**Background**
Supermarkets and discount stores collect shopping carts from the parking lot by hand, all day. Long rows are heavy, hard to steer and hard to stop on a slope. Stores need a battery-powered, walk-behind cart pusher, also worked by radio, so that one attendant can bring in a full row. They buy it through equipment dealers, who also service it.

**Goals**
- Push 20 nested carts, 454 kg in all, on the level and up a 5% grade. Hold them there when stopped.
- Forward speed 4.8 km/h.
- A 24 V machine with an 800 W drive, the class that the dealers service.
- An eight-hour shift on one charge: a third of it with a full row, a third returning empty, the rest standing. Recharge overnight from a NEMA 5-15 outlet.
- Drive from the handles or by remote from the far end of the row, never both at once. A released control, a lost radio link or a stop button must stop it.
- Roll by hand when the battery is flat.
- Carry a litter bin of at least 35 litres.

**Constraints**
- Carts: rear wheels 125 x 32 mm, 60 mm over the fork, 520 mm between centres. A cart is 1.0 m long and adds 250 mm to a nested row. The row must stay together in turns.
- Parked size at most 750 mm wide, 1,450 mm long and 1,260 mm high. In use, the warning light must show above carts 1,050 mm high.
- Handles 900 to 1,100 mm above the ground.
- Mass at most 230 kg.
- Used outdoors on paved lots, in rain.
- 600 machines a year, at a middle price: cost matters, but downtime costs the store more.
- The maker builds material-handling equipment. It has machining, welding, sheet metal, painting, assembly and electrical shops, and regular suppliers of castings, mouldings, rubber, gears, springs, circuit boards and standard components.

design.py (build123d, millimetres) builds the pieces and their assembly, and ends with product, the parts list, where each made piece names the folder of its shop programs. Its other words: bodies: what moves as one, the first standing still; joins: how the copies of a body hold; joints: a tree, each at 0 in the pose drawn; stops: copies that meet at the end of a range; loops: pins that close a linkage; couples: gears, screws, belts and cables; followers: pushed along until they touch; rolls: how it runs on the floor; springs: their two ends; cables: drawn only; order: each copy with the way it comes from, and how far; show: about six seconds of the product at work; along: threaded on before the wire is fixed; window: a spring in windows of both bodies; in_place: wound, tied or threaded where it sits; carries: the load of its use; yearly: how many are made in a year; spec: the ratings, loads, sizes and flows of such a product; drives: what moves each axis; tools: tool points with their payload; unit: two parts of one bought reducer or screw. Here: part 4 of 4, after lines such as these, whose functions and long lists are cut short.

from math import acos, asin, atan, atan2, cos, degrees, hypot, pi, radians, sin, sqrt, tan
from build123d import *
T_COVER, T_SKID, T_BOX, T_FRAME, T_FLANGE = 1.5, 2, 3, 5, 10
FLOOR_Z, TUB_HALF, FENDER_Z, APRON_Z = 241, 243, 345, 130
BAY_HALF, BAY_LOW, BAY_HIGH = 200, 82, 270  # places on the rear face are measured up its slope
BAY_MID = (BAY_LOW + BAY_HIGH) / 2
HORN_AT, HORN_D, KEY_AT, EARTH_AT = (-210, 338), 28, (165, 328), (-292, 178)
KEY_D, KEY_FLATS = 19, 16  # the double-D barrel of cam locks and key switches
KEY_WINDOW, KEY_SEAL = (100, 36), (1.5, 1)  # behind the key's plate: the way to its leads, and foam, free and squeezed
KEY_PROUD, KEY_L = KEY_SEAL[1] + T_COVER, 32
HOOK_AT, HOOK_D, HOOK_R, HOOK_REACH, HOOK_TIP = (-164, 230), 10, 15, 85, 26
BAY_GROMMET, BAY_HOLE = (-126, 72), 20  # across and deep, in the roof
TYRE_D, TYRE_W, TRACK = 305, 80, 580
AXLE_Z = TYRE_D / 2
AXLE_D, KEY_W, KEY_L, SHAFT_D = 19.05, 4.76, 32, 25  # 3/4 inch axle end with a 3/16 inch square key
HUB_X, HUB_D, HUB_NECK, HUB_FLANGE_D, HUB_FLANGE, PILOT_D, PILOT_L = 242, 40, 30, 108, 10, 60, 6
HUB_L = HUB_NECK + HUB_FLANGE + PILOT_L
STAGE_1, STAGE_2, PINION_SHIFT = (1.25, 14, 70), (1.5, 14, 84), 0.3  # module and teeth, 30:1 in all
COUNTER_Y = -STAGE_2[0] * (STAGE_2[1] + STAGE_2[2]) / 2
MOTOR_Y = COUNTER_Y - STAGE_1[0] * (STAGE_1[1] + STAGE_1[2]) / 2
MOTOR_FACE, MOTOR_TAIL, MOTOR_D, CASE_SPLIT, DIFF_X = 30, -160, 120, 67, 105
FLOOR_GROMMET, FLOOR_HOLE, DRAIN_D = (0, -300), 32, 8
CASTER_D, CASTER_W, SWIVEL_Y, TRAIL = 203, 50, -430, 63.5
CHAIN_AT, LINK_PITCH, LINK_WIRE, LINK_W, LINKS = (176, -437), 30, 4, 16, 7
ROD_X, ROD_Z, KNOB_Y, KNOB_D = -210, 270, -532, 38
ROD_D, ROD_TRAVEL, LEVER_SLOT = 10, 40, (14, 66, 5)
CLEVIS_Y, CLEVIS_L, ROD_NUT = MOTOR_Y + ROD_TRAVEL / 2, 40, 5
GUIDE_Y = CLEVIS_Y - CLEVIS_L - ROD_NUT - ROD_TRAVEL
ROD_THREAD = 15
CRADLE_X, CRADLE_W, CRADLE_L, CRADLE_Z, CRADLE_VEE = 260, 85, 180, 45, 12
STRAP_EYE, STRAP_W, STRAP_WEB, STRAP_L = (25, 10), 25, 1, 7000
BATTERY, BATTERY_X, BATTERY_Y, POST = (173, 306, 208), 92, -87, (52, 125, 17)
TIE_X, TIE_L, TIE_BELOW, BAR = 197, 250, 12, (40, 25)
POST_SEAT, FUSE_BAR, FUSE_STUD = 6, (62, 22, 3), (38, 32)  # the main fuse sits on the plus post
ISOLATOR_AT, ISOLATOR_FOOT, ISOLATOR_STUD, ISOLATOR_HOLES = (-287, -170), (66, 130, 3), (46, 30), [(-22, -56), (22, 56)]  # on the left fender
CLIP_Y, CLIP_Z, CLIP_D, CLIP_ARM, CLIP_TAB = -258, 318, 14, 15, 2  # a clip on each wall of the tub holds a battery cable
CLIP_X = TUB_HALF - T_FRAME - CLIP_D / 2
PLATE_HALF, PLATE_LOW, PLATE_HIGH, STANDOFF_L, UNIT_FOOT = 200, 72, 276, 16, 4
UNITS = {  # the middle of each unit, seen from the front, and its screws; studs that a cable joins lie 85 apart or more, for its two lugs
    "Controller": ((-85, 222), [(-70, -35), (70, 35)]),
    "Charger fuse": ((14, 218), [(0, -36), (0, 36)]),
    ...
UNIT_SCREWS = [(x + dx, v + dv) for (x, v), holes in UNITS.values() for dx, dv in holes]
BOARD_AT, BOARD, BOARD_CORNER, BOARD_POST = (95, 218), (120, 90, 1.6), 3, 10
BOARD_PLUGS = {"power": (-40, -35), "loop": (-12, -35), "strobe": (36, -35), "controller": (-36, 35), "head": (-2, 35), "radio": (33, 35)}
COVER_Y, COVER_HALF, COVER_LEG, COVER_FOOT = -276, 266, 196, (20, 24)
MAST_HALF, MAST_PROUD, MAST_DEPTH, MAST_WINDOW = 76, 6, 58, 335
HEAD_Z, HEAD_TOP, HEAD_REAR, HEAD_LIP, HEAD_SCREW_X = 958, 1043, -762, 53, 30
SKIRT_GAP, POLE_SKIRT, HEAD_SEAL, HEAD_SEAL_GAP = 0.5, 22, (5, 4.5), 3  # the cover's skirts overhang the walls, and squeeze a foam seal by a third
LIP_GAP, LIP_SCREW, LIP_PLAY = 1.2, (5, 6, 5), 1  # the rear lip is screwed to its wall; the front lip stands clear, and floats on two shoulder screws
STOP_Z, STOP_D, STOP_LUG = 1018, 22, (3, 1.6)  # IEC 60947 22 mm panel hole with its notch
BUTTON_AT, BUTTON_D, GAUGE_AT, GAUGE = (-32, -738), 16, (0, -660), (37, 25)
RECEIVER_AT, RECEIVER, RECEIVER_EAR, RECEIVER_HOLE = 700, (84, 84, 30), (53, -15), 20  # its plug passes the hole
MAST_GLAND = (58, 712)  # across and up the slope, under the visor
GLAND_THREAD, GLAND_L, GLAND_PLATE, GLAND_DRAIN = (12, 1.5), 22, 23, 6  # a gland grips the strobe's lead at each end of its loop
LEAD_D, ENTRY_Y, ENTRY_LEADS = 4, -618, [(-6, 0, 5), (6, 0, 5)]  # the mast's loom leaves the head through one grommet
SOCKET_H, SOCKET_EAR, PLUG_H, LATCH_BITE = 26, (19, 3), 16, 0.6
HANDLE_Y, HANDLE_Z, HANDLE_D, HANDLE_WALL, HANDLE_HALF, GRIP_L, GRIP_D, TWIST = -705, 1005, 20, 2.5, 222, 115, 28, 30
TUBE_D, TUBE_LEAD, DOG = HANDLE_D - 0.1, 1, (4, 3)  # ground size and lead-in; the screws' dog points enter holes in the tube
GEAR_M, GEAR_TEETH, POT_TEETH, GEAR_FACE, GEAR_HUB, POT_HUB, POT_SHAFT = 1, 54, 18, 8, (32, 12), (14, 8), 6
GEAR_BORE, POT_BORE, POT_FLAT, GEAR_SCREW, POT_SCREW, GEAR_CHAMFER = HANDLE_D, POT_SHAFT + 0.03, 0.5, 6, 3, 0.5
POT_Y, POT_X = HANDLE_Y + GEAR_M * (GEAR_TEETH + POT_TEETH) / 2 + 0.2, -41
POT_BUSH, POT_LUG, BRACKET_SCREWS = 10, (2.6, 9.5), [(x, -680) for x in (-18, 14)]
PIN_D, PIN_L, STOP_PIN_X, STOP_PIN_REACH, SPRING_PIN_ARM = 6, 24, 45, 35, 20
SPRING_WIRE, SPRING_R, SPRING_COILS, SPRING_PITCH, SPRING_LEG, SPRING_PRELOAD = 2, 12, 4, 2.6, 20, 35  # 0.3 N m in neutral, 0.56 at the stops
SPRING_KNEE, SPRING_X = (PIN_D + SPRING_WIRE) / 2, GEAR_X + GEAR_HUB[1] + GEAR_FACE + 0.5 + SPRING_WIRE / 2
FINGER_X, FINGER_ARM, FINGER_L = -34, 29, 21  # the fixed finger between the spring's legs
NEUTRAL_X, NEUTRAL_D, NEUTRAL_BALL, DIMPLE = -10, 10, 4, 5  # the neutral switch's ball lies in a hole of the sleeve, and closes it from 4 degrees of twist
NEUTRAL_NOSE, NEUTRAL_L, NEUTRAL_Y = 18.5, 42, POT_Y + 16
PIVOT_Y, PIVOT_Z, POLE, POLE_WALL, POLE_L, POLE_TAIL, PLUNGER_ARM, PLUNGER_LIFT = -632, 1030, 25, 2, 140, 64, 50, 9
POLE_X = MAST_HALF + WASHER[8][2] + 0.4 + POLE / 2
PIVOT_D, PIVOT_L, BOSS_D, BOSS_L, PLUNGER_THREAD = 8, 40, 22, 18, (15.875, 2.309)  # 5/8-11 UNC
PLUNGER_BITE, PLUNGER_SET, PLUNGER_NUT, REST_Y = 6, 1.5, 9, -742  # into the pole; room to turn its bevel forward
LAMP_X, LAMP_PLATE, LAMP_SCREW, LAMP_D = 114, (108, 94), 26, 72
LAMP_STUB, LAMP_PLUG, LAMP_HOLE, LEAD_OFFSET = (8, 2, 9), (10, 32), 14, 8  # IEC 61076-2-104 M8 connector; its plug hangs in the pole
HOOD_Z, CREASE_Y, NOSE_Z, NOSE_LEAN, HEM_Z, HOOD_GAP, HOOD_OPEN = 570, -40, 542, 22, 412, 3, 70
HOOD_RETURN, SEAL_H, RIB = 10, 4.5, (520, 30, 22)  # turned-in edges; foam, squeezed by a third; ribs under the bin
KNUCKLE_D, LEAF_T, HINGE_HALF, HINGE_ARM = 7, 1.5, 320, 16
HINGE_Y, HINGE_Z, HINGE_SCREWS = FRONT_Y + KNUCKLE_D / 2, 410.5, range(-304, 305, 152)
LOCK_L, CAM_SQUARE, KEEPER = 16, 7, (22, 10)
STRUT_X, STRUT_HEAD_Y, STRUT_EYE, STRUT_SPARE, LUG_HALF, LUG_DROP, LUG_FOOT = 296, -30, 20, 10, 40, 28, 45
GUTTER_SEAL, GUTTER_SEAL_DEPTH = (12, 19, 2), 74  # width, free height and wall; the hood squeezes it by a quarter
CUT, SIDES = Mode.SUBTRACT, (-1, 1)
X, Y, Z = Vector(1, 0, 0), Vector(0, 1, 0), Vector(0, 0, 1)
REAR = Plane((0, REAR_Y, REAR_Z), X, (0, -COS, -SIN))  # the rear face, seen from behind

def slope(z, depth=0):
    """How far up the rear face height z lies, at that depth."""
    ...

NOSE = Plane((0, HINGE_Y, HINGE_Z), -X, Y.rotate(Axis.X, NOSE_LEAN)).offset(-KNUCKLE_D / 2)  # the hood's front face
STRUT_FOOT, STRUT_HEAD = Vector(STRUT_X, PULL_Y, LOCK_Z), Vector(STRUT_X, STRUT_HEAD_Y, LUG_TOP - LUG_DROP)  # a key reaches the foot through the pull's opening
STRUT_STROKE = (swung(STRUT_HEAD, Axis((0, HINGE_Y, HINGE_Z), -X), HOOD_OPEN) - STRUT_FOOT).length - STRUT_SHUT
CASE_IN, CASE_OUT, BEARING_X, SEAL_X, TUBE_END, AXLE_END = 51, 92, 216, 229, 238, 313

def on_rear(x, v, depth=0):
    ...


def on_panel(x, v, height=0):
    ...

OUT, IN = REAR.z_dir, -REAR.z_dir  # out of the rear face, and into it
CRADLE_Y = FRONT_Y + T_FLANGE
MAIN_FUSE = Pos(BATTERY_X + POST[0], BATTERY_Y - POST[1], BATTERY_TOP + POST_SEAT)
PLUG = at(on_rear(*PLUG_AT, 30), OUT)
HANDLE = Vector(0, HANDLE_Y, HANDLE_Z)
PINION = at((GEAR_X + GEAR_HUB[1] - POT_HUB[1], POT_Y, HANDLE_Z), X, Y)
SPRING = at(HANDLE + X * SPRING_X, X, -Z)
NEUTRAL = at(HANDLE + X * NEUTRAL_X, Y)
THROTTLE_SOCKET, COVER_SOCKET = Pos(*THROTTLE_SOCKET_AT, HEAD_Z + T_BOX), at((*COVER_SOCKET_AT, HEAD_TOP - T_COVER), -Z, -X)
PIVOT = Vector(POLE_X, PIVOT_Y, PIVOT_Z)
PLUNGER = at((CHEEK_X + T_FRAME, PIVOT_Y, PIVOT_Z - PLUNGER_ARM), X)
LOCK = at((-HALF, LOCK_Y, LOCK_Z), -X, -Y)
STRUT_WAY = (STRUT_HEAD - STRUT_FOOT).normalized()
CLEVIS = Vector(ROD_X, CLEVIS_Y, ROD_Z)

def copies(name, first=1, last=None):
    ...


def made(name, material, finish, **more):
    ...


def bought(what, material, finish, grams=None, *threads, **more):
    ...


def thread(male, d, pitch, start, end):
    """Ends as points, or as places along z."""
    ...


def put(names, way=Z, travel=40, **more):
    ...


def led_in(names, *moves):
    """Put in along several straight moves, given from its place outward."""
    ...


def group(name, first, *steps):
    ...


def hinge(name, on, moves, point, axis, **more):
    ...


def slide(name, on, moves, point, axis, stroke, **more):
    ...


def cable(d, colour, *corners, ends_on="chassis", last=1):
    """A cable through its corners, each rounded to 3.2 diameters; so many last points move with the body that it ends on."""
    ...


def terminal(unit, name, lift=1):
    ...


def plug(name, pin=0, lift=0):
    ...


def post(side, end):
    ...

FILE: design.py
def arch(start, end, rise):
    """From one terminal to another, over what lies between."""
    return start, (start + end) / 2 + IN * rise, end


def to_plug(start, name, pin, height=44):
    """From a terminal across the plate and down into a plug of the speed board."""
    return start, plug(name, pin, height), plug(name, pin)


def over_bay(x, depth, name, pin):
    """From above the charger bay's roof forward into a plug of the speed board."""
    across = BOARD_AT[0] + BOARD_PLUGS[name][0] + pin
    return on_rear(x, BAY_HIGH + 22, depth), on_panel(across, BAY_HIGH + 22, 40), plug(name, pin, 24), plug(name, pin)


def down_mast(lead, pin):
    """From the head's grommet down the mast to the speed board."""
    x = ENTRY_LEADS[lead][0]
    return (x, ENTRY_Y, HEAD_Z - 14), on_rear(x, slope(HEAD_Z - 90), 26), *over_bay(x, 26, "head", pin)


def into_throttle_plug(y):
    top = (THROTTLE_SOCKET * Pos(0, y, SOCKET_H + PLUG_H)).position
    return top + Z * 21, top


def into_cover_socket(y):
    """Its side toward the gauge, above the throttle sleeve."""
    return (COVER_SOCKET * Pos(8, y, 10)).position


def service_loop():
    """From the cover's plug round the front of the head to the grommet: the cover lifts 175 on it, and the plug is then in the open."""
    start, x, z = (COVER_SOCKET * Pos(0, 0, SOCKET_H + PLUG_H)).position, ENTRY_LEADS[1][0], HEAD_Z + 24
    front, back = ENTRY_Y + 19, ENTRY_Y - 22
    return start, (start.X, start.Y, z), (start.X + 12, front, z), (x - 32, front, z + 6), (x - 32, back, z + 8), (x, back, z + 8), (x, ENTRY_Y, z - 12)


def strobe_lead():
    """Up the mast, out of its gland and down into a drip loop, then into the pole's gland and past the pivot screw to the lamp's plug."""
    out = on_rear(*MAST_GLAND, MAST_DEPTH + T_FRAME + GLAND_L + 13)
    in_pole = [(POLE_TAIL + T_FRAME + GLAND_L + 20, 0), (POLE_TAIL - 20, 0), (15, LEAD_OFFSET), (-15, LEAD_OFFSET), (-60, 0), (LAMP_STUB[1] + LAMP_PLUG[1] - POLE_L - T_FRAME, 0)]
    return (on_rear(30, BAY_HIGH + 24, 40), on_rear(MAST_GLAND[0], MAST_WINDOW + 100, 30), on_rear(*MAST_GLAND, 30), out, out + Vector(12, 20, -30), out + Vector(28, 44, -8),
            *[PIVOT + Vector(0, y, z) for y, z in in_pole])


def isolator(end):
    return Vector(ISOLATOR_AT[0], ISOLATOR_AT[1] + end * ISOLATOR_STUD[0], FENDER_Z + ISOLATOR_STUD[1] + 1)


def through_floor(x, y):
    return Vector(x, y, FLOOR_Z + 70), Vector(x, y, FLOOR_Z - 28)


STEEL, SHEET, BLACK, RED, ZINC = "mild steel S235", "steel DC01", "black paint", "#b3151f paint", "zinc steel"
TRANSAXLE = "transaxle: 24 V 800 W brushed permanent-magnet motor with suppressor and thermal switch, 30:1 gearbox with differential, 4 N m spring brake with release lever and switch"
CASTER, WHEEL, STROBE = "swivel plate caster 203 x 50, 150 kg", "foam-filled wheel 305 x 80, three studs on 85", "amber LED strobe 24 V 5 W, with brass inserts and an M8 connector"
POTENTIOMETER, PLUNGER_UNIT, HINGE = "sealed potentiometer 5 kilohm, with locating lug and flatted shaft", "spring latch plunger 5/8-11, keyed 8 mm pin with a bevel", f"continuous hinge {2 * HINGE_HALF} x 48"
STRUT, CAM_LOCK = f"telescopic hood stay, {STRUT_STROKE + STRUT_SPARE:.0f} stroke, oil damped both ways, no gas charge, latching when out", "quarter-turn cam lock M19 with flats"
NEUTRAL_SWITCH, GAUGE_UNIT = "sealed ball-plunger switch M10 x 0.75, make contact 24 V 1 A, 3 N", "ten-bar battery gauge 24 V, with sense and key inputs, snap-in, IP67 with its gasket"
CART_STRAP = f"cart strap, {STRAP_W} mm webbing, {STRAP_L // 1000} m, with hook and cam buckle"
TRANSAXLE_COPIES = ["Gear case-1", "Gear case lid-1", "Left half shaft-1", "Right half shaft-1", "Differential-1", "Countershaft-1", "Motor stator-1", "Motor rotor-1", "Brake body-1", "Brake disc-1", "Brake lever-1",
                    *[c for name in ("Axle sleeve", "Axle bearing 6005", "Oil seal", "Differential bearing 6007", "Countershaft bearing 6001", "Motor bearing 6202", "Spider gear") for c in copies(name, 1, 2)]]
M10, M6, M5, M4, M3 = "Bolt M10 with thread lock", "Screw M6 with thread lock", "Screw M5 with thread lock", "Screw M4 with nylon patch", "Screw M3 with nylon patch"
M4_SHORT, SET_M5, SET_M3, DOG_SCREW = "Short screw M4 with thread lock", "Set screw M5 with thread lock", "Set screw M3 with thread lock", "Dog screw with thread lock"
HINGE_SCREW, STRUT_SCREW, BIN_SCREW, LEAF_SCREWS = "Hinge screw with thread lock", "Strut screw with thread lock", "Bin screw with nylon patch", len(HINGE_SCREWS)
KEY_SCREW, GUARD_SCREW, FRONT_LIP_SCREW = (f"{name} screw with thread lock" for name in ("Key plate", "Guard", "Lip"))
WHEELS = ((1, "left wheel", "Left half shaft-1", -X), (2, "right wheel", "Right half shaft-1", X))
FUSE_TOP = (MAIN_FUSE * Pos(FUSE_STUD[0], 0, FUSE_STUD[1] + 1)).position

product = {
    "name": "Radio-controlled shopping cart pusher",
    "yearly": 600,
    "pieces": {
        **{name: piece for part in ("Tub", "Side plate", "Front plate", "Cradle flange", "Axle hanger", "Axle seat", "Axle clamp", "Motor cover", "Battery tray", "Battery bar", "Rod guide", "Fender lug", "Lock keeper",
                                    "Rear panel", "Charger bay", "Cord hook", "Mast", "Mast front", "Head", "Pole bracket", "Pole", "Lamp plate", "Upright hoop", "Cross hoop",
                                    "Pole rest", "Throttle stop", "Cradle", "Cradle cheek", "Strap pocket", "Housing front", "Gutter", "Gland plate", "Guard foot") for name, piece in made(part, STEEL, BLACK).items()},
        **made("Hood", SHEET, RED),
        **made("Hood lug", STEEL, RED),
        **made("Hood rib", STEEL, RED),
        **made("Head cover", SHEET, BLACK),
        **made("Remote pocket", SHEET, BLACK),
        **made("Key plate", SHEET, BLACK),
        **made("Electronics cover", SHEET, BLACK),
        **made("Electronics plate", "aluminium 5052-H32", "aluminium"),
        **made("Throttle bracket", STEEL, ZINC),
        **made("Lock cam", STEEL, ZINC),
        **made("Throttle tube", "stainless steel 304", "stainless steel"),
        **made("Centring spring", "stainless spring steel 301", "stainless steel", flexible=True),
        **made("Throttle gear", "free-cutting steel 11SMnPb30", ZINC),
        **made("Throttle sleeve", "free-cutting steel 11SMnPb30", ZINC),
        **made("Plunger boss", STEEL, BLACK, threads=[thread(False, *PLUNGER_THREAD, 0, BOSS_L)]),
        **made("Pot pinion", "brass C360", "brass"),
        **made("Brake rod", "stainless steel 304", "stainless steel"),
        **made("Hub", "steel C45", ZINC),
        **made("Speed board", "FR4", "green"),

        "Gear case": bought(TRANSAXLE, "aluminium", "aluminium", 1900),
        "Gear case lid": bought(TRANSAXLE, "aluminium", "aluminium", 1650),
        "Axle sleeve": bought(TRANSAXLE, "rubber CR", "black rubber", 40),
        "Axle bearing 6005": bought(TRANSAXLE, "steel", "steel", 80),
        "Differential bearing 6007": bought(TRANSAXLE, "steel", "steel", 155),
        "Countershaft bearing 6001": bought(TRANSAXLE, "steel", "steel", 22),
        "Motor bearing 6202": bought(TRANSAXLE, "steel", "steel", 45),
        "Oil seal": bought(TRANSAXLE, "rubber NBR", "black rubber", 12),
        "Left half shaft": bought(TRANSAXLE, "steel", "steel", 1500, thread(True, 16, 2, (1 - HUB_X - HUB_L, 0, 0), (-AXLE_END, 0, 0))),
        "Right half shaft": bought(TRANSAXLE, "steel", "steel", 700, thread(True, 16, 2, (HUB_X + HUB_L - 1, 0, 0), (AXLE_END, 0, 0))),
        "Differential": bought(TRANSAXLE, "steel", "steel", 2500),
        "Spider gear": bought(TRANSAXLE, "steel", "steel", 60),
        "Countershaft": bought(TRANSAXLE, "steel", "steel", 640),
        "Motor stator": bought(TRANSAXLE, "steel", BLACK, 6300),
        "Motor rotor": bought(TRANSAXLE, "steel", "copper", 5100),
        "Brake body": bought(TRANSAXLE, "steel", ZINC, 1500),
        "Brake disc": bought(TRANSAXLE, "bakelite", "brown plastic", 40),
        "Brake lever": bought(TRANSAXLE, "steel", ZINC, 80),
        "Rim": bought(WHEEL, "steel", "dark grey paint", 1400),
        "Tyre": bought(WHEEL, "rubber NR", "black rubber", 4900),
        "Axle key": bought("square key 3/16 x 1-1/4 inch", "steel", "steel"),
        "Wheel stud": bought("knurled wheel stud M10 x 28", "steel", ZINC, None, thread(True, 10, 1.5, 9, 28)),
        "Caster plate": bought(CASTER, "steel", "dark grey paint", 1200),
        "Caster fork": bought(CASTER, "steel", "dark grey paint", 1700),
        "Caster wheel": bought(CASTER, "rubber NR", "black rubber", 2100),
        "Chain eye": bought("eye bolt M6 x 15", "steel", ZINC, None, thread(True, 6, 1, 0, -15)),
        "Static chain link": bought("chain, 4 mm wire", "steel", ZINC),
        "Clevis": bought("clevis DIN 71752 G10 x 20", "steel", ZINC, None, thread(False, ROD_D, 1.5, (0, -CLEVIS_L, 0), (0, 20 - CLEVIS_L, 0))),
        "Clevis pin": bought("grooved clevis pin 10 x 23.5", "steel", ZINC),
        "Rod collar": bought("shaft collar DIN 705 A10", "steel", ZINC, None, thread(False, 5, 0.8, (0, 5, 5), (0, 10, 5))),
        "Brake knob": bought("ball knob 1-1/2 inch, M10 brass insert with thread lock", "bakelite", "black plastic", None, thread(False, ROD_D, 1.5, ROD_THREAD, -2)),
        "Strap eye": bought("eye bolt M10 x 20", "steel", ZINC, None, thread(True, 10, 1.5, 0, -20)),
        "Cart strap": bought(CART_STRAP, "fabric", "#c0281e fabric", 200, flexible=True),
        "Strap hook": bought(CART_STRAP, "steel", ZINC),
        "Strap buckle": bought(CART_STRAP, "zinc", ZINC, 70),

        "Battery": bought("AGM battery 12 V 104 Ah, group 27", "PP", "dark grey plastic", 31000,
                          *[thread(True, 8, 1.25, *[(POST[0], s * POST[1], BATTERY[2] + z) for z in (POST_SEAT, POST[2])]) for s in SIDES]),
        "Battery pad": bought("self-adhesive EPDM sponge strip 30 x 8", "foam", "black rubber"),
        "Battery isolator": bought("rotary battery isolator switch 24 V 150 A", "PA6-GF30", "#8a1c18 plastic", 220),
        "Charger": bought("sealed battery charger, 100-240 V in, 24 V 27 A out, with interlock output", "aluminium", "#6f7274 paint", 2400),
        "Mains plug": bought("mains plug NEMA 5-15, moulded on the charger's cord", "PVC", "black plastic", 40),
        "Controller": bought("permanent-magnet motor controller 24 V 70 A, with precharge, contactor driver and weld check, enable input, neutral start and brake output", "aluminium", "#27436b plastic", 600),
        "Main fuse": bought("battery terminal fuse 80 A on its holder", "PA6-GF30", "#8a1c18 plastic", 80),
        "Charger fuse": bought("fuse 40 A in its holder", "PA6-GF30", "#8a1c18 plastic", 50),
        "Power block": bought("four-post terminal block 150 A", "PA6-GF30", "black plastic", 150),
        "Contactor": bought("contactor 80 A, 24 V coil with diode", "PA6-GF30", "black plastic", 230),
        "Fuse block": bought("three-way fuse block with blade fuses: 2 A controls, 2 A strobe and horn, 1 A gauge", "PA6-GF30", "black plastic", 50),
        "Charger relay": bought("interlock relay, 24 V coil, break contact 5 A", "PA6-GF30", "black plastic", 40),
        "Horn": bought("panel horn 24 V 1 W", "PA6", "black plastic", 35, thread(True, HORN_D, 1, 0, -14)),
        "Key switch": bought("sealed key switch, hand - off - radio, two poles, 24 V 5 A", "zinc", "chrome", 45, thread(True, KEY_D, 1, 0, -14)),
        "Emergency stop button": bought("emergency stop switch, 22 mm, latching mushroom, 24 V 5 A, IP67 with its panel gasket", "PA6", "#d8242c plastic", 45, thread(True, STOP_D, 1, 0, -14)),
        "Horn button": bought("sealed push switch, 16 mm, 24 V 2 A", "PA6", "black plastic", 12, thread(True, BUTTON_D, 1, 0, -14)),
        "Charge gauge": bought(GAUGE_UNIT, "PC", "black plastic", 25),
        "Gauge seal": bought("EPDM foam gasket for the battery gauge", "foam", "black rubber"),
        "Key plate seal": bought(f"self-adhesive EPDM foam gasket {KEY_SEAL[0]} thick", "foam", "black rubber"),
        "Head seal": bought(f"self-adhesive EPDM foam strip {HEAD_SEAL[0]} x {HEAD_SEAL[1]}", "foam", "black rubber"),
        "Neutral switch": bought(NEUTRAL_SWITCH, "steel", ZINC, 18, thread(True, NEUTRAL_D, 0.75, 0, NEUTRAL_L)),
        "Neutral switch plunger": bought(NEUTRAL_SWITCH, "steel", "steel", 4),
        **{f"{name} {half}": bought(f"keyed latching connector, {poles} poles, 24 V 5 A: {half}", "PA6", "black plastic", 8) for name, poles in (("Throttle", 6), ("Cover", 8)) for half in ("socket", "plug")},
        "Receiver": bought("radio receiver 433 MHz 24 V 1 W with flat antenna, sealed, with a fail-safe stop relay and relays for go, slow, fast and horn", "ASA", "black plastic", 180),
        "Remote": bought("six-button radio remote 433 MHz: on, stop, slow, fast, horn and a spare", "ASA", "black plastic", 140),
        "Potentiometer": bought(POTENTIOMETER, "steel", "#27436b plastic", 25, thread(True, POT_BUSH, 0.75, 0, 8)),
        "Potentiometer shaft": bought(POTENTIOMETER, "steel", "steel", 7),
        "Strobe base": bought(STROBE, "PC", "black plastic", 150, *[thread(False, 4, 0.7, (0, s * LAMP_SCREW, 0), (0, s * LAMP_SCREW, 10)) for s in SIDES],
                              thread(True, LAMP_STUB[0], 1, *[(POLE_X - LAMP_X, 0, -z) for z in (0, LAMP_STUB[2])])),
        "Strobe plug": bought("straight M8 connector, moulded on a PUR lead, 24 V 3 A, IP67", "TPU", "black plastic", 6, thread(False, LAMP_STUB[0], 1, 0, LAMP_STUB[2] - LAMP_STUB[1] + 1)),
        "Strobe lens": bought(STROBE, "PC", "#e0700a plastic", 45),
        "Floor grommet": bought(f"slit four-lead grommet for a {FLOOR_HOLE} hole", "rubber EPDM", "black rubber"),
        "Bay grommet": bought(f"grommet for a {BAY_HOLE} hole", "rubber EPDM", "black rubber"),
        "Head grommet": bought(f"slit two-lead grommet for a {FLOOR_HOLE} hole", "rubber EPDM", "black rubber"),
        "Cable clip": bought("rubber-lined P-clip for 8 mm cable", "steel", ZINC),

        "Throttle bush": bought("flanged plain bush 20 x 23", "acetal (POM)", "black plastic"),
        "Throttle collar": bought("shaft collar 20 x 32 x 14", "steel", ZINC, None, thread(False, 5, 0.8, (0, 10, 7), (0, 16, 7))),
        **{name: bought(f"coiled spring pin ISO 8750 {PIN_D} x {PIN_L}, hardened", "stainless steel 420", "stainless steel") for name in ("Stop pin", "Centring pin")},
        DOG_SCREW: bought("dog-point set screw ISO 4028 M6 x 10", "steel", "blackened steel", None, thread(True, GEAR_SCREW, 1, 0, DOG[1] - 10)),
        "Pivot washer": bought("nylon spacer 8.4 x 12 x 4", "PA6", "black plastic"),
        "Cam washer": bought("wide washer ISO 7093 M4", "steel", ZINC),
        "Grip": bought("handle grip for 20 tube", "rubber EPDM", "black rubber"),
        "Plunger body": bought(PLUNGER_UNIT, "steel", "blackened steel", 25, thread(True, *PLUNGER_THREAD, PLUNGER_SET, BOSS_L + PLUNGER_NUT + 2)),
        "Plunger nut": bought("jam nut 5/8-11", "steel", "blackened steel", None, thread(False, *PLUNGER_THREAD, 0, PLUNGER_NUT)),
        "Plunger pin": bought(PLUNGER_UNIT, "steel", "black plastic", 25),
        "Pivot screw": bought(f"shoulder screw 8 x {PIVOT_L}, M6", "steel", ZINC, None, thread(True, 6, 1, -PIVOT_L, -PIVOT_L - 11)),

        FRONT_LIP_SCREW: bought(f"shoulder screw {LIP_SCREW[0]} x {LIP_SCREW[1]}, M4", "steel", ZINC, None, thread(True, 4, 0.7, -LIP_SCREW[1], -sum(LIP_SCREW[1:]))),
        STRUT_SCREW: bought("shoulder screw ISO 7379 8 x 20, M6", "steel", ZINC, None, thread(True, 6, 1, -STRUT_EYE, -STRUT_EYE - 11)),
        "Fixed hinge leaf": bought(HINGE, "stainless steel 304", BLACK),
        "Hood hinge leaf": bought(HINGE, "stainless steel 304", BLACK),
        "Strut cylinder": bought(STRUT, "steel", BLACK, 220),
        "Strut rod": bought(STRUT, "steel", "chrome", 140),
        "Lock body": bought(CAM_LOCK, "zinc", "chrome", 25, thread(True, KEY_D, 1, 0, 1 - LOCK_L)),
        "Lock plug": bought(CAM_LOCK, "zinc", "chrome", 15, thread(False, 4, 0.7, -LOCK_L - T_SKID + 0.2, 8 - LOCK_L)),
        "Hood seal": bought(f"self-adhesive EPDM foam strip {T_FRAME} x {SEAL_H}", "foam", "black rubber"),
        "Gutter seal": bought(f"self-adhesive hollow EPDM sponge seal {GUTTER_SEAL[0]} x {GUTTER_SEAL[1]}", "foam", "black rubber", 60),
        "Hood pull": bought("snap-in pocket pull 64 x 18", "PA6", "black plastic"),
        "Bin": bought("waste bin 42 litres", "HDPE", "black plastic"),
        "Bin liner": bought("bin liner", "LDPE", "#6d7076 plastic", 30, flexible=True),
        "Bin lid": bought("lid for the waste bin", "HDPE", "black plastic"),

        "Horn nut": bought("panel nut M28 x 1", "PA6", "black plastic", None, thread(False, HORN_D, 1, 0, 4)),
        "Stop button nut": bought("panel nut M22 x 1", "PA6", "black plastic", None, thread(False, STOP_D, 1, 0, 4)),
        "Panel nut M19": bought("panel nut M19 x 1", "steel", ZINC, None, thread(False, KEY_D, 1, 0, 3)),
        "Horn button nut": bought("panel nut M16 x 1", "PA6", "black plastic", None, thread(False, BUTTON_D, 1, 0, 3)),
        "Bin washer": bought("fender washer 6.4 x 24", "stainless steel 304", "stainless steel"),
        **{name: {"bought": size} | ({"finish": ZINC} if size.startswith("ISO7380") else {}) for name, size in {
            M6: "ISO7380 M6x12", BIN_SCREW: "ISO7380 M6x12", "Earth screw": "ISO7380 M6x12", M5: "ISO7380 M5x8", HINGE_SCREW: "ISO7380 M5x8", M4: "ISO7380 M4x10", M4_SHORT: "ISO7380 M4x8",
            "Cam screw with thread lock": "ISO7380 M4x10", "Strobe screw with nylon patch": "ISO7380 M4x12", M3: "ISO7380 M3x8", M10: "ISO4017 M10x20", "Caster bolt": "ISO4017 M12x30",
            SET_M3: "ISO4026 M3x4", SET_M5: "ISO4026 M5x6", "Tie rod": f"ROD M8x{TIE_L}", "Jam nut": "ISO4035 M8", "Rod nut": "ISO4035 M10", "Potentiometer nut": "ISO4035 M10x0.75",
            "Earth nut": "ISO7040 M6", "Chain nut": "ISO7040 M6", "Lock nut M6": "ISO7040 M6", "Lock nut M8": "ISO7040 M8", "Strap eye nut": "ISO7040 M10", "Wheel nut": "ISO7040 M10",
            "Caster nut": "ISO7040 M12", "Axle nut": "ISO7040 M16", "Axle washer": "ISO7089 M16", "Washer M10": "ISO7089 M10", "Pole bumper": "FOOT 10x3", "Clevis clip": "DIN6799 8",
            "Clinch nut M4": "CLINCH M4", "Head clinch nut": "CLINCH M4", "Clinch nut M5": "CLINCH M5", "Clinch nut M6": "CLINCH M6", "Board standoff": f"STANDOFF M3x{BOARD_POST}",
            "Switch nut": "ISO4035 M10x0.75", "Post nut": "ISO4032 M8", "Plate standoff": f"STANDOFF M6x{STANDOFF_L}", KEY_SCREW: "ISO7380 M4x8", GUARD_SCREW: "ISO7380 M4x8",
            "Socket stud": "STUD M4x12", "Socket nut": "ISO10511 M4", "Cable gland": "GLAND M12"}.items()},
    },
    "bodies": {
        "chassis": ["Tub-1"],
        **{body: [shaft, *[f"{name}-{k}" for name in ("Axle key", "Hub", "Axle washer", "Axle nut", "Rim", "Tyre")], *copies("Wheel stud", 3 * k - 2, 3 * k), *copies("Wheel nut", 3 * k - 2, 3 * k)]
           for k, body, shaft, _ in WHEELS},
        "differential": ["Differential-1", "Spider gear-1", "Spider gear-2"],
        "countershaft": ["Countershaft-1"],
        "rotor": ["Motor rotor-1", "Brake disc-1"],
        "caster fork": ["Caster fork-1"],
        "caster wheel": ["Caster wheel-1"],
        "brake rod": ["Brake rod-1", "Clevis-1", "Clevis pin-1", "Clevis clip-1", "Rod nut-1", "Rod collar-1", f"{SET_M5}-1", "Brake knob-1"],
        "brake lever": ["Brake lever-1"],
        "throttle": ["Throttle tube-1", "Stop pin-1", "Centring pin-1", "Throttle gear-1", "Throttle sleeve-1", "Throttle collar-1", *copies(DOG_SCREW, 1, 2), f"{SET_M5}-2", *copies("Grip", 1, 2)],
        "neutral plunger": ["Neutral switch plunger-1"],
        "pot shaft": ["Potentiometer shaft-1", "Pot pinion-1", f"{SET_M3}-1"],
        "pole": ["Pole-1", "Gland plate-2", "Cable gland-2", "Lamp plate-1", "Guard foot-1", *copies("Upright hoop", 1, 2), *copies("Cross hoop", 1, 2), *copies(GUARD_SCREW, 1, 4),
                 "Strobe base-1", "Strobe lens-1", "Strobe plug-1", *copies("Strobe screw with nylon patch", 1, 2)],
        "plunger": ["Plunger pin-1"],
        "mains plug": ["Mains plug-1"],
        "hood": ["Hood-1", "Hood lug-1", "Gutter seal-1", *copies("Hood rib", 1, 2), "Hood hinge leaf-1", *copies(HINGE_SCREW, LEAF_SCREWS + 1, 2 * LEAF_SCREWS), *copies("Clinch nut M5", 1, LEAF_SCREWS),
                 *copies("Clinch nut M6", 5, 8), *copies("Hood pull", 1, 2), "Lock body-1", "Panel nut M19-2", f"{STRUT_SCREW}-2", "Lock nut M6-2", "Bin-1", *copies("Bin washer", 1, 4), *copies(BIN_SCREW, 1, 4),
                 "Bin liner-1", "Bin lid-1"],  # liner and lid only lie on the bin, and come off before the hood is raised
        "lock": ["Lock plug-1", "Lock cam-1", "Cam washer-1", "Cam screw with thread lock-1"],
        "strut rod": ["Strut rod-1"],
        "strut cylinder": ["Strut cylinder-1"],
    },
    "joins": [
        # MIG welds
        *[[name, "Tub-1", "weld"] for name in ("Side plate-1", "Side plate-2", "Front plate-1", "Axle hanger-1", "Axle hanger-2", "Battery tray-1", "Battery tray-2", "Rod guide-1", "Fender lug-1", "Rear panel-1")],
        *[[f"Side plate-{k}", other, "weld"] for k in (1, 2) for other in ("Front plate-1", "Rear panel-1")],
        *[[f"Cradle flange-{k}", "Front plate-1", "weld"] for k in (1, 2)],
        *[[f"Axle seat-{k}", f"Axle hanger-{k}", "weld"] for k in (1, 2)],
        *[[f"Cradle cheek-{k}", f"Cradle-{(k + 1) // 2}", "weld"] for k in range(1, 5)],
        *[[name, "Mast-1", "weld"] for name in ("Rear panel-1", "Charger bay-1", "Mast front-1", "Remote pocket-1", "Head-1")],
        *[[name, "Head-1", "weld"] for name in ("Pole bracket-1", "Pole rest-1", "Throttle stop-1")],
        *[[name, "Pole-1", "weld"] for name in ("Lamp plate-1", "Gland plate-2")],
        *[[name, "Guard foot-1", "weld"] for name in (*copies("Upright hoop", 1, 2), *copies("Cross hoop", 1, 2))],
        *[[name, "Housing front-1", "weld"] for name in ("Gutter-1", "Rear panel-1", "Mast front-1", "Side plate-1", "Side plate-2", "Tub-1")],  # unbroken seams, which keep the rain in the gutter
        *[[a, b, "weld"] for a, b in (("Lock keeper-1", "Side plate-1"), ("Charger bay-1", "Rear panel-1"), ("Cord hook-1", "Charger bay-1"), ("Plunger boss-1", "Pole bracket-1"),
                                      ("Hood lug-1", "Hood-1"), ("Strap pocket-1", "Front plate-1"), ("Gland plate-1", "Mast front-1"), ("Gutter-1", "Tub-1"))],
        # Spot welds
        *[[f"Hood rib-{k}", "Hood-1", "weld"] for k in (1, 2)],
        *[[f"Cross hoop-{a}", f"Upright hoop-{b}", "weld"] for a in (1, 2) for b in (1, 2)],
        # Self-clinching nuts, studs and standoffs, knurled studs and spring pins; the bushes are also shut in by their flanges
        *[[name, "Charger bay-1", "press"] for name in (*copies("Clinch nut M6", 1, 4), *copies("Plate standoff", 1, 4))],
        *[[name, "Hood-1", "press"] for name in copies("Clinch nut M5", 1, LEAF_SCREWS)],
        *[[f"Clinch nut M6-{5 + k}", f"Hood rib-{1 + k % 2}", "press"] for k in range(4)],
        *[[f"Head clinch nut-{k}", "Head-1" if k <= 4 else "Throttle bracket-1", "press"] for k in range(1, 7)],
        *[[name, "Electronics plate-1", "press"] for name in (*copies("Clinch nut M4", 1, len(UNIT_SCREWS)), *copies("Board standoff", 1, 4))],
        *[[f"Wheel stud-{k}", f"Hub-{(k + 2) // 3}", "press"] for k in range(1, 7)],
        *[[f"Throttle bush-{k}", "Head-1", "press"] for k in (1, 2)],
        ["Stop pin-1", "Throttle sleeve-1", "press"],
        ["Centring pin-1", "Throttle gear-1", "press"],
        ["Socket stud-1", "Head cover-1", "press"],
        # Snapped, stuck, hung or laid on
        *[[f"Grip-{k}", "Throttle tube-1", "glue"] for k in (1, 2)],  # stretched on over grip cement, so that they hold in the rain
        *[[f"Hood pull-{k}", "Hood-1", "snap"] for k in (1, 2)],
        ["Charge gauge-1", "Head cover-1", "snap"],
        *[[f"{name} plug-1", f"{name} socket-1", "snap"] for name in ("Throttle", "Cover")],
        ["Key plate seal-1", "Key plate-1", "glue"],
        ["Gutter seal-1", "Hood-1", "glue"],
        ["Head seal-1", "Head cover-1", "glue"],
        ["Pole bumper-1", "Pole bracket-1", "glue"],
        *[[f"Hood seal-{k}", f"Side plate-{k}", "glue"] for k in (1, 2)],
        *[[f"Battery pad-{k}", "Battery bar-1", "glue"] for k in (1, 2)],
        ["Static chain link-1", "Chain eye-1", "linked"],
        *[[f"Static chain link-{k + 1}", f"Static chain link-{k}", "linked"] for k in range(1, LINKS + 1)],
        ["Cart strap-1", "Strap eye-1", "tie"],
        ["Cart strap-1", "Strap pocket-1", "rests"],
        ["Remote-1", "Remote pocket-1", "rests"],
        *[[f"Battery-{k}", f"Battery tray-{k}", "rests"] for k in (1, 2)],  # and the bar presses them down
        ["Bin liner-1", "Bin-1", "rests"],
        ["Bin lid-1", "Bin liner-1", "rests"],
    ],
    "joints": [
        *[hinge(body, "chassis", body, way * TRACK / 2 + Z * AXLE_Z, -X) for _, body, _, way in WHEELS],
        hinge("drive axle", "chassis", "differential", (DIFF_X, 0, AXLE_Z), -X),
        hinge("countershaft", "chassis", "countershaft", (CASE_SPLIT, COUNTER_Y, AXLE_Z), -X),
        hinge("motor", "chassis", "rotor", (MOTOR_FACE, MOTOR_Y, AXLE_Z), -X),
        hinge("caster swivel", "chassis", "caster fork", (0, SWIVEL_Y, FLOOR_Z - 15), Z),
        hinge("caster wheel", "caster fork", "caster wheel", (0, SWIVEL_Y - TRAIL, CASTER_D / 2), -X),
        hinge("throttle", "chassis", "throttle", HANDLE, -X, range=[-TWIST, TWIST]),
        hinge("potentiometer", "chassis", "pot shaft", (POT_X, POT_Y, HANDLE_Z), -X),
        slide("neutral switch", "chassis", "neutral plunger", (NEUTRAL * Pos(0, 0, NEUTRAL_NOSE)).position, Y, 1.7),
        slide("plunger", "chassis", "plunger", PLUNGER.position, X, PLUNGER_LIFT, holds_by=["Plunger pin-1", "Plunger body-1"]),
        hinge("strobe pole", "chassis", "pole", PIVOT, -X, range=[0, 90], after={"plunger": PLUNGER_LIFT}, holds_by=["Plunger pin-1", "Pole-1"]),  # latched upright; folded, it lies on its rest
        slide("brake release", "chassis", "brake rod", (ROD_X, GUIDE_Y, ROD_Z), -Y, ROD_TRAVEL),
        hinge("brake lever", "chassis", "brake lever", (ROD_X, MOTOR_Y, AXLE_Z), X, holds_by=["Brake lever-1", "Brake body-1"]),  # goes past centre, and so keeps the rod in or out
        hinge("hood lock", "hood", "lock", LOCK.position, X, range=[0, 90], holds_by=["Lock plug-1", "Lock body-1"]),
        hinge("hood", "chassis", "hood", (0, HINGE_Y, HINGE_Z), -X, range=[0, HOOD_OPEN], after={"hood lock": 90}, holds_by=["Strut rod-1", "Strut cylinder-1"]),
        {**hinge("mains plug", "chassis", "mains plug", (PLUG * Pos(0, 39, 11)).position, REAR.y_dir, slack=True), "type": "ball"},
        hinge("strut foot", "chassis", "strut rod", STRUT_FOOT, X),
        slide("strut", "strut rod", "strut cylinder", STRUT_FOOT, STRUT_WAY, round(STRUT_STROKE, 1)),
    ],
    "stops": [
        *[{"joint": "throttle", "at": s * TWIST, "between": ["Stop pin-1", "Throttle stop-1"]} for s in SIDES],
        *[{"joint": "strobe pole", "at": angle, "between": ["Pole-1", stop]} for angle, stop in ((0, "Pole rest-1"), (90, "Pole bumper-1"))],
        *[{"joint": "plunger", "at": lift, "between": ["Plunger pin-1", "Plunger body-1"]} for lift in (0, PLUNGER_LIFT)],
        {"joint": "brake release", "at": 0, "between": ["Rod collar-1", "Rod guide-1"]},
        {"joint": "brake release", "at": ROD_TRAVEL, "between": ["Rod nut-1", "Rod guide-1"]},
        {"joint": "hood", "at": 0, "between": ["Hood-1", "Hood seal-1"]},
        {"joint": "hood", "at": HOOD_OPEN, "between": ["Strut rod-1", "Strut cylinder-1"]},
    ],
    "loops": [
        {"between": ["strut cylinder", "hood"], "at": list(STRUT_HEAD), "axis": list(X)},
        {"between": ["brake lever", "brake rod"], "type": "slot", "at": list(CLEVIS), "axis": list(X), "along": list((CLEVIS - Vector(ROD_X, MOTOR_Y, AXLE_Z)).normalized())},
    ],
    "couples": [
        # Straight ahead; in a turn the spider gears spin on their pin and the two wheels' speeds only average the axle's
        *[{"follows": wheel, "drive": "drive axle", "ratio": 1, "between": [shaft, f"Spider gear-{k}"], "unit": True} for k, wheel, shaft, _ in WHEELS],
        {"follows": "countershaft", "drive": "drive axle", "ratio": -STAGE_2[2] / STAGE_2[1], "between": ["Countershaft-1", "Differential-1"], "unit": True},
        {"follows": "motor", "drive": "countershaft", "ratio": -STAGE_1[2] / STAGE_1[1], "between": ["Motor rotor-1", "Countershaft-1"], "unit": True},
        {"follows": "potentiometer", "drive": "throttle", "ratio": -GEAR_TEETH / POT_TEETH, "between": ["Pot pinion-1", "Throttle gear-1"]},
    ],
    "followers": [{"joint": "neutral switch", "between": ["Neutral switch plunger-1", "Throttle sleeve-1"], "toward": -1}],
    # Either leg goes with the gear's pin while the other stays on the bracket's finger.
    "springs": [{"copy": "Centring spring-1", "window": True, **{end: [body, list((SPRING * Pos(arm, s * SPRING_KNEE, z)).position)] for end, body, arm, s, z in
                                                                 (("from", "throttle", SPRING_PIN_ARM, -1, 0), ("to", "chassis", FINGER_ARM, 1, SPRING_COILS * SPRING_PITCH))}}],
    # One motor turns both wheels through the differential: 3 N m rated and 5.5 at 70 A, times 30 at 90%; 84 rpm is 4.8 km/h.
    "drives": [{"joint": "drive axle", "by": ["Motor stator-1", "Motor rotor-1"], "rated": 81, "peak": 148, "speed": 504, "brake": True}],
    "rolls": {"along": list(Y), "wheels": [["left wheel", "Tyre-1"], ["right wheel", "Tyre-2"], ["caster wheel", "Caster wheel-1"]], "driven_by": "left wheel"},
    # Only the first cart's rear wheels stand in the cradles; the rest of the 454 kg row rolls on its own wheels.
    "tools": [{"on": f"Cradle-{k}", "at": [s * CRADLE_X, CRADLE_Y + CRADLE_L / 2, CRADLE_Z + T_FRAME], "payload_kg": 7.5} for k, s in enumerate(SIDES, 1)],
    # Rails: 24 V 70 A from the two batteries, through the 80 A main fuse on the plus post and the isolator in the minus lead, to the power block, then contactor, controller and motor (16 mm2).
    #   24 V 27 A from the charger (6 mm2) through its 40 A fuse onto the power block; 100-240 V 7 A into the charger, its earth on the earth screw.
    #   The fuse block has a blade for each small circuit (0.75 mm2), and the board has no fuse of its own. All leads ahead of these fuses are 16 mm2.
    #     2 A through the key switch to the speed board's controls, which draw 0.7 A; 2 A to its rail for strobe and horn, 0.25 A, so that a short outside doesn't stop the machine;
    #     1 A straight to the gauge's sense input, 10 mA, with no diode or other load in the way.
    # Motor: controller M1 and M2. Brake coil: the controller's brake output. Both go down through the floor grommet.
    # Stop loop: stop button, brake release switch, motor's thermal switch and charger relay in series, then the key's second pole, which feeds either the hand controls or the receiver.
    #   On radio the loop goes on through the receiver's stop relay, which the remote's on button closes, and which its stop button, a lost link or a break in the loop opens until on is pressed again.
    #   The loop feeds the controller's logic and the contactor's coil. The controller closes that coil once it has precharged, found no weld and seen neutral; an open loop drops contactor and brake.
    # Driving takes two signals by separate contacts: a speed (potentiometer, or the receiver's slow or fast relay) and the controller's enable (neutral switch, or the receiver's go relay).
    # Other inputs of the speed board: horn button, receiver's horn relay. Other outputs: horn, strobe, charge gauge.
    # Looms are made and tested with their plugs on. The cover's stop button, horn button and gauge end in a socket on the cover itself, and all their leads pass over the throttle sleeve.
    #   The strobe's lead is threaded from the lamp's end, through the pole and both glands; its contacts then go into the board's plug. No two sockets of the board have as many poles.
    "cables": [
        cable(8, "red", FUSE_TOP, (CLIP_X, FUSE_TOP.Y, FUSE_TOP.Z), (CLIP_X, FUSE_TOP.Y, CLIP_Z), (CLIP_X, terminal("Power block", "+1").Y, CLIP_Z),
              (CLIP_X, terminal("Power block", "+1").Y, terminal("Power block", "+1").Z), terminal("Power block", "+1")),
        cable(8, "black", post(-1, -1), post(-1, -1) - X * 70, isolator(1) + Z * 64, isolator(1)),
        cable(8, "black", isolator(-1), (-CLIP_X, isolator(-1).Y, isolator(-1).Z), (-CLIP_X, isolator(-1).Y, CLIP_Z), (-CLIP_X, COVER_Y - 24, CLIP_Z), (-60, COVER_Y - 24, CLIP_Z + 40),
              terminal("Power block", "-2")),
        cable(8, "red", post(1, 1), (post(1, 1) + post(-1, 1)) / 2 + Z * 14, post(-1, 1)),
        cable(8, "red", terminal("Power block", "+2"), terminal("Contactor", "in")),
        cable(8, "red", *arch(terminal("Contactor", "out"), terminal("Controller", "B+"), 6)),
        cable(8, "black", *arch(terminal("Power block", "-1"), terminal("Controller", "B-"), 6)),
        *[cable(8, colour, terminal("Controller", pole), (x + 30, FLOOR_GROMMET[1], 420), *through_floor(x, FLOOR_GROMMET[1] + 3), (x, MOTOR_Y - 65, AXLE_Z + 40))
          for colour, pole, x in (("red", "M1", -5), ("black", "M2", 5))],
        cable(4, "grey", terminal("Controller", "brake"), (60, COVER_Y - 14, 470), *through_floor(3, FLOOR_GROMMET[1] - 5), (3, -240, 215), (ROD_X + 17, -220, 200), (ROD_X + 17, MOTOR_Y - 50, AXLE_Z + 24)),
        cable(4, "grey", plug("loop", -8), plug("loop", -8, 50), *through_floor(-3, FLOOR_GROMMET[1] - 5), (-3, -250, 215), (ROD_X + 12, -228, 208), (ROD_X + 12, MOTOR_Y - 50, AXLE_Z + 36)),
        cable(4, "grey", *to_plug(terminal("Contactor", "coil"), "loop", 0)),
        cable(4, "grey", *to_plug(terminal("Charger relay", "contact"), "loop", 4, 52)),
        cable(4, "grey", *to_plug(terminal("Controller", "logic"), "controller", 0)),
        cable(8, "red", *arch(terminal("Charger fuse", "out"), terminal("Power block", "+2"), 26)),
        cable(8, "red", terminal("Contactor", "in"), terminal("Fuse block", "feed")),
        cable(4, "black", *to_plug(terminal("Power block", "-2"), "power", -4, 72)),
        *[cable(3, "red", *to_plug(terminal("Fuse block", way), "power", pin, height)) for way, pin, height in (("lamps", 2, 58), ("gauge", 4, 66))],
        cable(4, "red", terminal("Fuse block", "key"), on_panel(20, 165, 74), on_panel(5, 268, 60), on_panel(5, BAY_HIGH + 26, -10), on_rear(KEY_AT[0] - 4, BAY_HIGH + 26, 45), on_rear(KEY_AT[0] - 4, KEY_AT[1], 45),
              on_rear(KEY_AT[0] - 4, KEY_AT[1], KEY_L - KEY_PROUD)),
        cable(4, "red", on_rear(KEY_AT[0] + 4, KEY_AT[1], KEY_L - KEY_PROUD), on_rear(KEY_AT[0] + 4, KEY_AT[1], 47), on_rear(KEY_AT[0] + 4, BAY_HIGH + 16, 47), on_panel(12, BAY_HIGH + 16, -5), on_panel(12, 260, 46),
              plug("power", -1, 30), plug("power", -1)),
        cable(4, "grey", on_rear(KEY_AT[0], KEY_AT[1] - 5, KEY_L - KEY_PROUD), on_rear(KEY_AT[0], KEY_AT[1] - 5, 50), on_rear(KEY_AT[0], BAY_HIGH + 21, 50), on_panel(28, BAY_HIGH + 21, -5), on_panel(28, 264, 52),
              plug("loop", -4, 36), plug("loop", -4)),
        cable(4, "grey", on_rear(*HORN_AT, 28), on_rear(*HORN_AT, 44), on_rear(HORN_AT[0], BAY_HIGH + 22, 44), on_panel(175, BAY_HIGH + 22, 30), plug("loop", 8, 34), plug("loop", 8)),
        *[cable(d, colour, on_rear(-108, BAY_MID + 38, BAY_GROMMET[1] + deep), on_rear(BAY_GROMMET[0] + x, BAY_MID + 38, BAY_GROMMET[1] + deep), on_rear(BAY_GROMMET[0] + x, BAY_HIGH + 24, BAY_GROMMET[1] + deep), *rest)
          for d, colour, x, deep, rest in (
              (5, "red", -3, 3, (on_panel(165, BAY_HIGH + 20, 10), on_panel(165, 250, 74), on_panel(40, 236, 74), terminal("Charger fuse", "in"))),
              (5, "black", 3, 3, (on_panel(158, BAY_HIGH + 20, 10), on_panel(158, 250, 74), on_panel(20, 152, 80), terminal("Power block", "-2"))),
              (4, "grey", 2.5, -3, (on_panel(172, BAY_HIGH + 20, 10), on_panel(172, 250, 66), terminal("Charger relay", "coil"))),
              (4, "green", -2.5, -3, (on_rear(-230, BAY_HIGH + 24, 50), on_rear(*EARTH_AT, 40), on_rear(*EARTH_AT, T_BOX + 9))))],
        cable(8, "black", on_rear(-108, BAY_MID - 5, 72), *[on_rear(HOOK_AT[0] + x, HOOK_AT[1] + v, 92 - 17 * turn - 4 * k) for turn in range(3) for k, (x, v) in enumerate(((-28, -86), (-28, 9.5), (28, 9.5), (28, -86)))][:-1],
              (PLUG * Pos(0, 64, 11)).position, (PLUG * Pos(0, 1, 11)).position, ends_on="mains plug"),
        cable(4, "grey", (POT_X + 10, POT_Y, HANDLE_Z + 17), *into_throttle_plug(-3)),
        cable(4, "grey", (NEUTRAL * Pos(0, 0, NEUTRAL_NOSE + NEUTRAL_L)).position, (NEUTRAL_X, ENTRY_Y, HANDLE_Z), (NEUTRAL_X - 12, ENTRY_Y, HANDLE_Z + 19), *into_throttle_plug(4)),
        cable(4, "grey", (4, HEAD_REAR + 37, STOP_Z + 7), (15, HANDLE_Y - 4, STOP_Z + 13), into_cover_socket(-7)),
        cable(4, "grey", (BUTTON_AT[0] + 5, BUTTON_AT[1] + 4, HEAD_TOP - 17), (-12, HANDLE_Y - 7, STOP_Z + 13), (23, HANDLE_Y + 28, STOP_Z + 13), into_cover_socket(0)),
        cable(4, "grey", (GAUGE[0] / 2 - 1, GAUGE_AT[1] + 9, STOP_Z + 13), into_cover_socket(6)),
        cable(5, "grey", (THROTTLE_SOCKET * Pos(8, 4, SOCKET_H - 11)).position, (ENTRY_LEADS[0][0], ENTRY_Y, HEAD_Z + T_BOX + SOCKET_H - 11), *down_mast(0, 5)),
        cable(5, "grey", *service_loop(), *down_mast(1, -5)),
        cable(4, "grey", on_rear(0, RECEIVER_AT + RECEIVER_EAR[1], MAST_DEPTH - T_BOX - 3), on_rear(0, RECEIVER_AT + RECEIVER_EAR[1], 38), *over_bay(-30, 38, "radio", 0)),
        cable(LEAD_D, "black", plug("strobe"), plug("strobe", 0, 40), on_panel(60, 262, 52), on_panel(40, BAY_HIGH + 24, 0), *strobe_lead(), ends_on="pole", last=10),
    ],
    "order": [
        # Each weldment is powder coated, its threads plugged, after its last weld and before anything is screwed to it.
        group("pole bracket", "Pole bracket-1", put("Plunger boss-1", X)),
        group("head", "Head-1", led_in(copies("Head clinch nut", 1, 2), Y * 8, Z * 50), led_in(copies("Head clinch nut", 3, 4), OUT * 8, Z * 50),
              put("Throttle stop-1", Z, 90), put("@pole bracket", X), put("Pole rest-1", X)),
        group("mast", "Mast-1", put("Mast front-1", IN), put("Gland plate-1", IN), put("Remote pocket-1", OUT), put("@head")),
        group("bay", "Charger bay-1", put("Cord hook-1", OUT, 120), put(copies("Clinch nut M6", 1, 4), IN, 20), put(copies("Plate standoff", 1, 4), OUT, 130)),
        {"put": ["Tub-1"]},
        *[step for k in (1, 2) for step in (group(f"hanger {k}", f"Axle hanger-{k}", put(f"Axle seat-{k}", -Z)), put(f"@hanger {k}", -Z))],
        put(["Battery tray-1", "Battery tray-2", "Rod guide-1", "Fender lug-1"], Z, 120),
        put("Front plate-1", Y),
        put(copies("Cradle flange", 1, 2), Y),
        put("Strap pocket-1", Y),
        put("Side plate-1", -X),
        put("Side plate-2", X),
        put("Lock keeper-1", Z, 80),
        group("rear housing", "Rear panel-1", put("@bay", IN, 80), put("@mast", REAR.y_dir, 160)),
        put("@rear housing", -Y, 160),
        group("gutter", "Housing front-1", put("Gutter-1", IN)),
        led_in("@gutter", Y * 40, Z * 320),

        put(copies("Tie rod", 1, 2), Z, 20),
        put(copies("Jam nut", 1, 2), Z, 240),
        put(copies("Lock nut M8", 1, 2), -Z, 20),
        put(TRANSAXLE_COPIES, -Z, 230),
        put(copies("Axle clamp", 1, 2), -Z, 110),
        put(copies("Washer M10", 1, 4), -Z, 110),
        put(copies(M10, 1, 4), -Z, 110),
        put(["Caster plate-1", "Caster fork-1", "Caster wheel-1"], -Z, 60),
        put(copies("Caster bolt", 1, 4), -Z, 35),
        led_in(copies("Caster nut", 1, 4), Z * 22, Y * 120, Z * 60),
        put("Floor grommet-1", Z, 20),
        put("Clevis-1", Z, 40),
        led_in("Clevis pin-1", X * 25, Z * 40),
        put("Clevis clip-1", Z, 30),
        put(["Rod nut-1", "Rod collar-1"], Z, 40),
        put("Brake rod-1", -Y, 400),
        put(f"{SET_M5}-1", Z, 20),
        put("Brake knob-1", -Y),
        put("Motor cover-1", -Z, 190),
        put(copies(M5, 1, 4), -Z, 20),
        put(copies("Axle key", 1, 2), Z, 20),
        *[step for k, body, _, way in WHEELS for step in (
            group(f"{body} hub", f"Hub-{k}", put(copies("Wheel stud", 3 * k - 2, 3 * k), -way)), put(f"@{body} hub", way, 100), put(f"Axle washer-{k}", way, 60), put(f"Axle nut-{k}", way, 60),
            put([f"Rim-{k}", f"Tyre-{k}"], way, 100), put(copies("Wheel nut", 3 * k - 2, 3 * k), way, 60))],
        put("Chain eye-1", -Z, 20),
        led_in("Chain nut-1", Z * 14, Y * 120, Z * 60),
        # The chain comes as one cut length, and only its top link is opened
        *[{"put": [name], "in_place": "opened"} for name in copies("Static chain link", 1, LINKS + 1)],

        put("Bay grommet-1", REAR.y_dir, 20),
        put("Charger-1", OUT, 130),
        put(copies(M6, 1, 4), OUT, 130),
        put("Mains plug-1", OUT, 60),
        put(["Horn-1", "Earth screw-1"], OUT, 45),
        led_in("Horn nut-1", IN * 28, X * -25 - REAR.y_dir * 85, IN * 70),
        put("Earth nut-1", IN, 70),
        group("key", "Key plate-1", put("Key plate seal-1", IN, 10), put("Key switch-1", OUT, 45), put("Panel nut M19-1", IN, 45)),
        put("@key", OUT, 45),
        put(copies(KEY_SCREW, 1, 4), OUT, 20),
        group("electronics", "Electronics plate-1", put([*copies("Clinch nut M4", 1, len(UNIT_SCREWS)), *copies("Board standoff", 1, 4)], OUT, 20),
              put([*[f"{name}-1" for name in UNITS], "Speed board-1"], IN, 60), put([*copies(M4, 1, len(UNIT_SCREWS)), *copies(M3, 1, 4)], IN, 60)),
        led_in("@electronics", IN * 100, Z * 300),
        put(copies(M6, 5, 8), IN, 60),

        led_in("Throttle bush-1", X * 8, Z * 70),
        led_in("Throttle bush-2", -X * 8, Z * 70),
        put("Head grommet-1", Z, 90),
        put("Throttle socket-1", Z, 90),
        put(f"{M4_SHORT}-5", Z, 90),
        group("potentiometer", "Throttle bracket-1", put(copies("Head clinch nut", 5, 6), Z, 20), put(["Potentiometer-1", "Potentiometer shaft-1"], X, 30), put("Potentiometer nut-1", -X, 30), put("Pot pinion-1", -X, 25),
              put(f"{SET_M3}-1", PINION.y_axis.direction, 15), put(["Neutral switch-1", "Neutral switch plunger-1"], Y, 45), put("Switch nut-1", Y, 20), put("Switch nut-2", -Y, 35)),
        put("@potentiometer", Z, 90),
        put(copies(M4_SHORT, 1, 2), -Z, 20),
        put("Throttle plug-1", Z, 70),
        # Gear, spring, sleeve and collar are threaded on a short dummy shaft at the bench. One arm holds them as one, while the other pushes the dummy out with the tube.
        group("sleeve", "Throttle sleeve-1", put("Stop pin-1", -Z, 20)),
        group("gear", "Throttle gear-1", put("Centring pin-1", X, 30), put("Centring spring-1", X, 30), put("@sleeve", X, 30), put("Throttle collar-1", X, 20)),
        led_in("@gear", -Y * 2.5, Z * 90),
        put("Throttle tube-1", -X, 310),
        put([*copies(DOG_SCREW, 1, 2), f"{SET_M5}-2"], Z, 80),
        put("Pole bumper-1", Y, 30),
        put("Cable gland-1", IN, 20),
        group("guard", "Guard foot-1", put(copies("Upright hoop", 1, 2), -Y), put(copies("Cross hoop", 1, 2), -Y, 130)),
        # The lamp is plugged in above its plate and lowered; the glands are tightened last. To change it: guard off, lamp screws out, and slacken the pole's gland.
        group("lamp", ["Strobe base-1", "Strobe lens-1"], put("Strobe plug-1", Y, 20)),
        group("strobe", "Lamp plate-1", put("Pole-1", Y), put("Gland plate-2", Y, 20), put("Cable gland-2", Y, 20), put("@lamp", -Y, 50), put(copies("Strobe screw with nylon patch", 1, 2), Y, 20),
              put("@guard", -Y, 120), put(copies(GUARD_SCREW, 1, 4), Y, 20)),

        put("@strobe", Z, 110),
        put(copies("Pivot washer", 1, 2), Z, 30),
        put("Pivot screw-1", X, 50),
        led_in("Lock nut M6-1", -X * 12, Z * 30),
        group("plunger", ["Plunger body-1", "Plunger pin-1"], put("Plunger nut-1", -X, 45)),
        put("@plunger", X, 40),
        put("Grip-1", -X, 120),
        put("Grip-2", X, 120),
        put("Receiver-1", IN),
        put(copies(M3, 5, 6), IN, 20),
        # The cover is wired at the bench, and its plug is pushed in while it is held above the head.
        group("head cover", "Head cover-1", put("Socket stud-1", Z, 20), put("Emergency stop button-1", -Y, 45), put("Stop button nut-1", Y, 45), put("Gauge seal-1", Z, 10),
              put(["Horn button-1", "Charge gauge-1"], Z, 30), put("Horn button nut-1", -Z, 30), put("Head seal-1", -Z, 60),
              put("Cover socket-1", -Z, 60), put("Socket nut-1", -Z, 60), put("Cover plug-1", -Z, 40)),
        put("@head cover", Z, 80),
        put(copies(M4_SHORT, 3, 4), -Y, 20),
        put(copies(FRONT_LIP_SCREW, 1, 2), IN, 20),
        led_in("Remote-1", REAR.y_dir * 105, OUT * 60),

        *[put([f"Cable clip-{k}"], -way) for k, _, _, way in WHEELS],
        *[put(f"{M5}-{6 + k}", -way, 20) for k, _, _, way in WHEELS],
        *[put(name, Z, 240) for name in copies("Battery", 1, 2)],
        put(copies("Jam nut", 3, 4), Z, 30),
        group("battery bar", "Battery bar-1", put(copies("Battery pad", 1, 2), -Z, 20)),
        put("@battery bar"),
        put(copies("Lock nut M8", 3, 4)),
        led_in("Electronics cover-1", Y * 5, Z * 330),
        put(copies(M5, 5, 6), Z, 220),
        put("Battery isolator-1", Z, 80),
        put(copies(M5, 9, 10), Z, 80),
        put("Main fuse-1", Z, 20),
        put(copies("Post nut", 1, 4), Z, 20),
        put("Strap eye-1", Y),
        put("Strap eye nut-1", -Y),
        {"put": ["Cart strap-1"], "in_place": "tied"},
        *[{"put": [name], "along": "Cart strap-1"} for name in ("Strap buckle-1", "Strap hook-1")],
        *[step for k in (1, 2) for step in (group(f"cradle {k}", f"Cradle-{k}", put(f"Cradle cheek-{2 * k - 1}", -X), put(f"Cradle cheek-{2 * k}", X)), put(f"@cradle {k}", Y))],
        put(copies("Washer M10", 5, 8), Y),
        put(copies(M10, 5, 8), Y),

        put(copies("Hood seal", 1, 2), Z, 20),
        *[group(f"rib {k}", f"Hood rib-{k}", put([f"Clinch nut M6-{4 + k}", f"Clinch nut M6-{6 + k}"], -Z, 30)) for k in (1, 2)],
        group("hood", "Hood-1", put(copies("Clinch nut M5", 1, LEAF_SCREWS), -NOSE.z_dir, 20), put("Hood lug-1", -Z), put("@rib 1", -Z), put("@rib 2", -Z), put("Gutter seal-1", -Y, 60), put("Hood pull-1", -X, 20),
              put(["Lock body-1", "Lock plug-1"], -X, 30), put("Panel nut M19-2", X, 30), put("Lock cam-1", X, 20), put("Cam washer-1", X, 20), put("Cam screw with thread lock-1", X, 20),
              put(["Fixed hinge leaf-1", "Hood hinge leaf-1"], NOSE.z_dir, 20), put(copies(HINGE_SCREW, LEAF_SCREWS + 1, 2 * LEAF_SCREWS), NOSE.z_dir, 20),
              put(["Strut rod-1", "Strut cylinder-1"], -Z, 90), led_in("Lock nut M6-2", X * 2, -Z * 70), put(f"{STRUT_SCREW}-2", -X)),
        # The stay has no spring, and keeps the length that it is pushed to.
        led_in("@hood", Y * 20, Z * 200),
        put(copies(HINGE_SCREW, 1, LEAF_SCREWS), Y, 20),
        put(f"{STRUT_SCREW}-1", X, 70),
        put("Hood pull-2", X, 20),
        put("Bin-1"),
        put(copies("Bin washer", 1, 4), Z, 530),
        put(copies(BIN_SCREW, 1, 4), Z, 530),
        put("Bin liner-1", Z, 530),
        put("Bin lid-1"),
    ],
    "show": [
        {"move": {"plunger": PLUNGER_LIFT}, "seconds": 0.3},
        {"move": {"strobe pole": 90}, "seconds": 0.9},
        {"move": {"plunger": 0}, "seconds": 0.2},
        {"light": True, "seconds": 0.3},
        {"move": {"throttle": TWIST}, "seconds": 0.4},
        {"move": {"drive axle": 720}, "seconds": 2.4},
        {"move": {"throttle": -TWIST}, "seconds": 0.4},
        {"move": {"caster swivel": 180, "drive axle": 540}, "seconds": 1.2},
        {"move": {"throttle": 0}, "seconds": 0.3},
    ],
    # The other loads are a hand's: on a grip, at the throttle's and the brake release's stops, and on the lamp guard.
    "spec": {"grams": 200000, "volts": 24, "watts": 800, "run_hours": 8, "use": "vehicle, outdoor",
             "loads": [{"on": f"Cradle-{k}", "newtons": 485, "way": list(-Y), "at": [s * CRADLE_X, CRADLE_Y + T_FRAME, CRADLE_Z + 75]} for k, s in enumerate(SIDES, 1)]
             + [{"on": "Strap eye-1", "newtons": 970, "way": list(Y)}, {"on": "Grip-2", "newtons": 250, "way": list(-Y)}, {"joint": "throttle", "newton_metres": 10},
                {"joint": "brake release", "newtons": 300}, {"on": "Cross hoop-1", "newtons": 150, "way": list(-Z)}]},
    "carries": [{"on": ["Cradle-1", "Cradle-2"], "newtons": 150}],
}
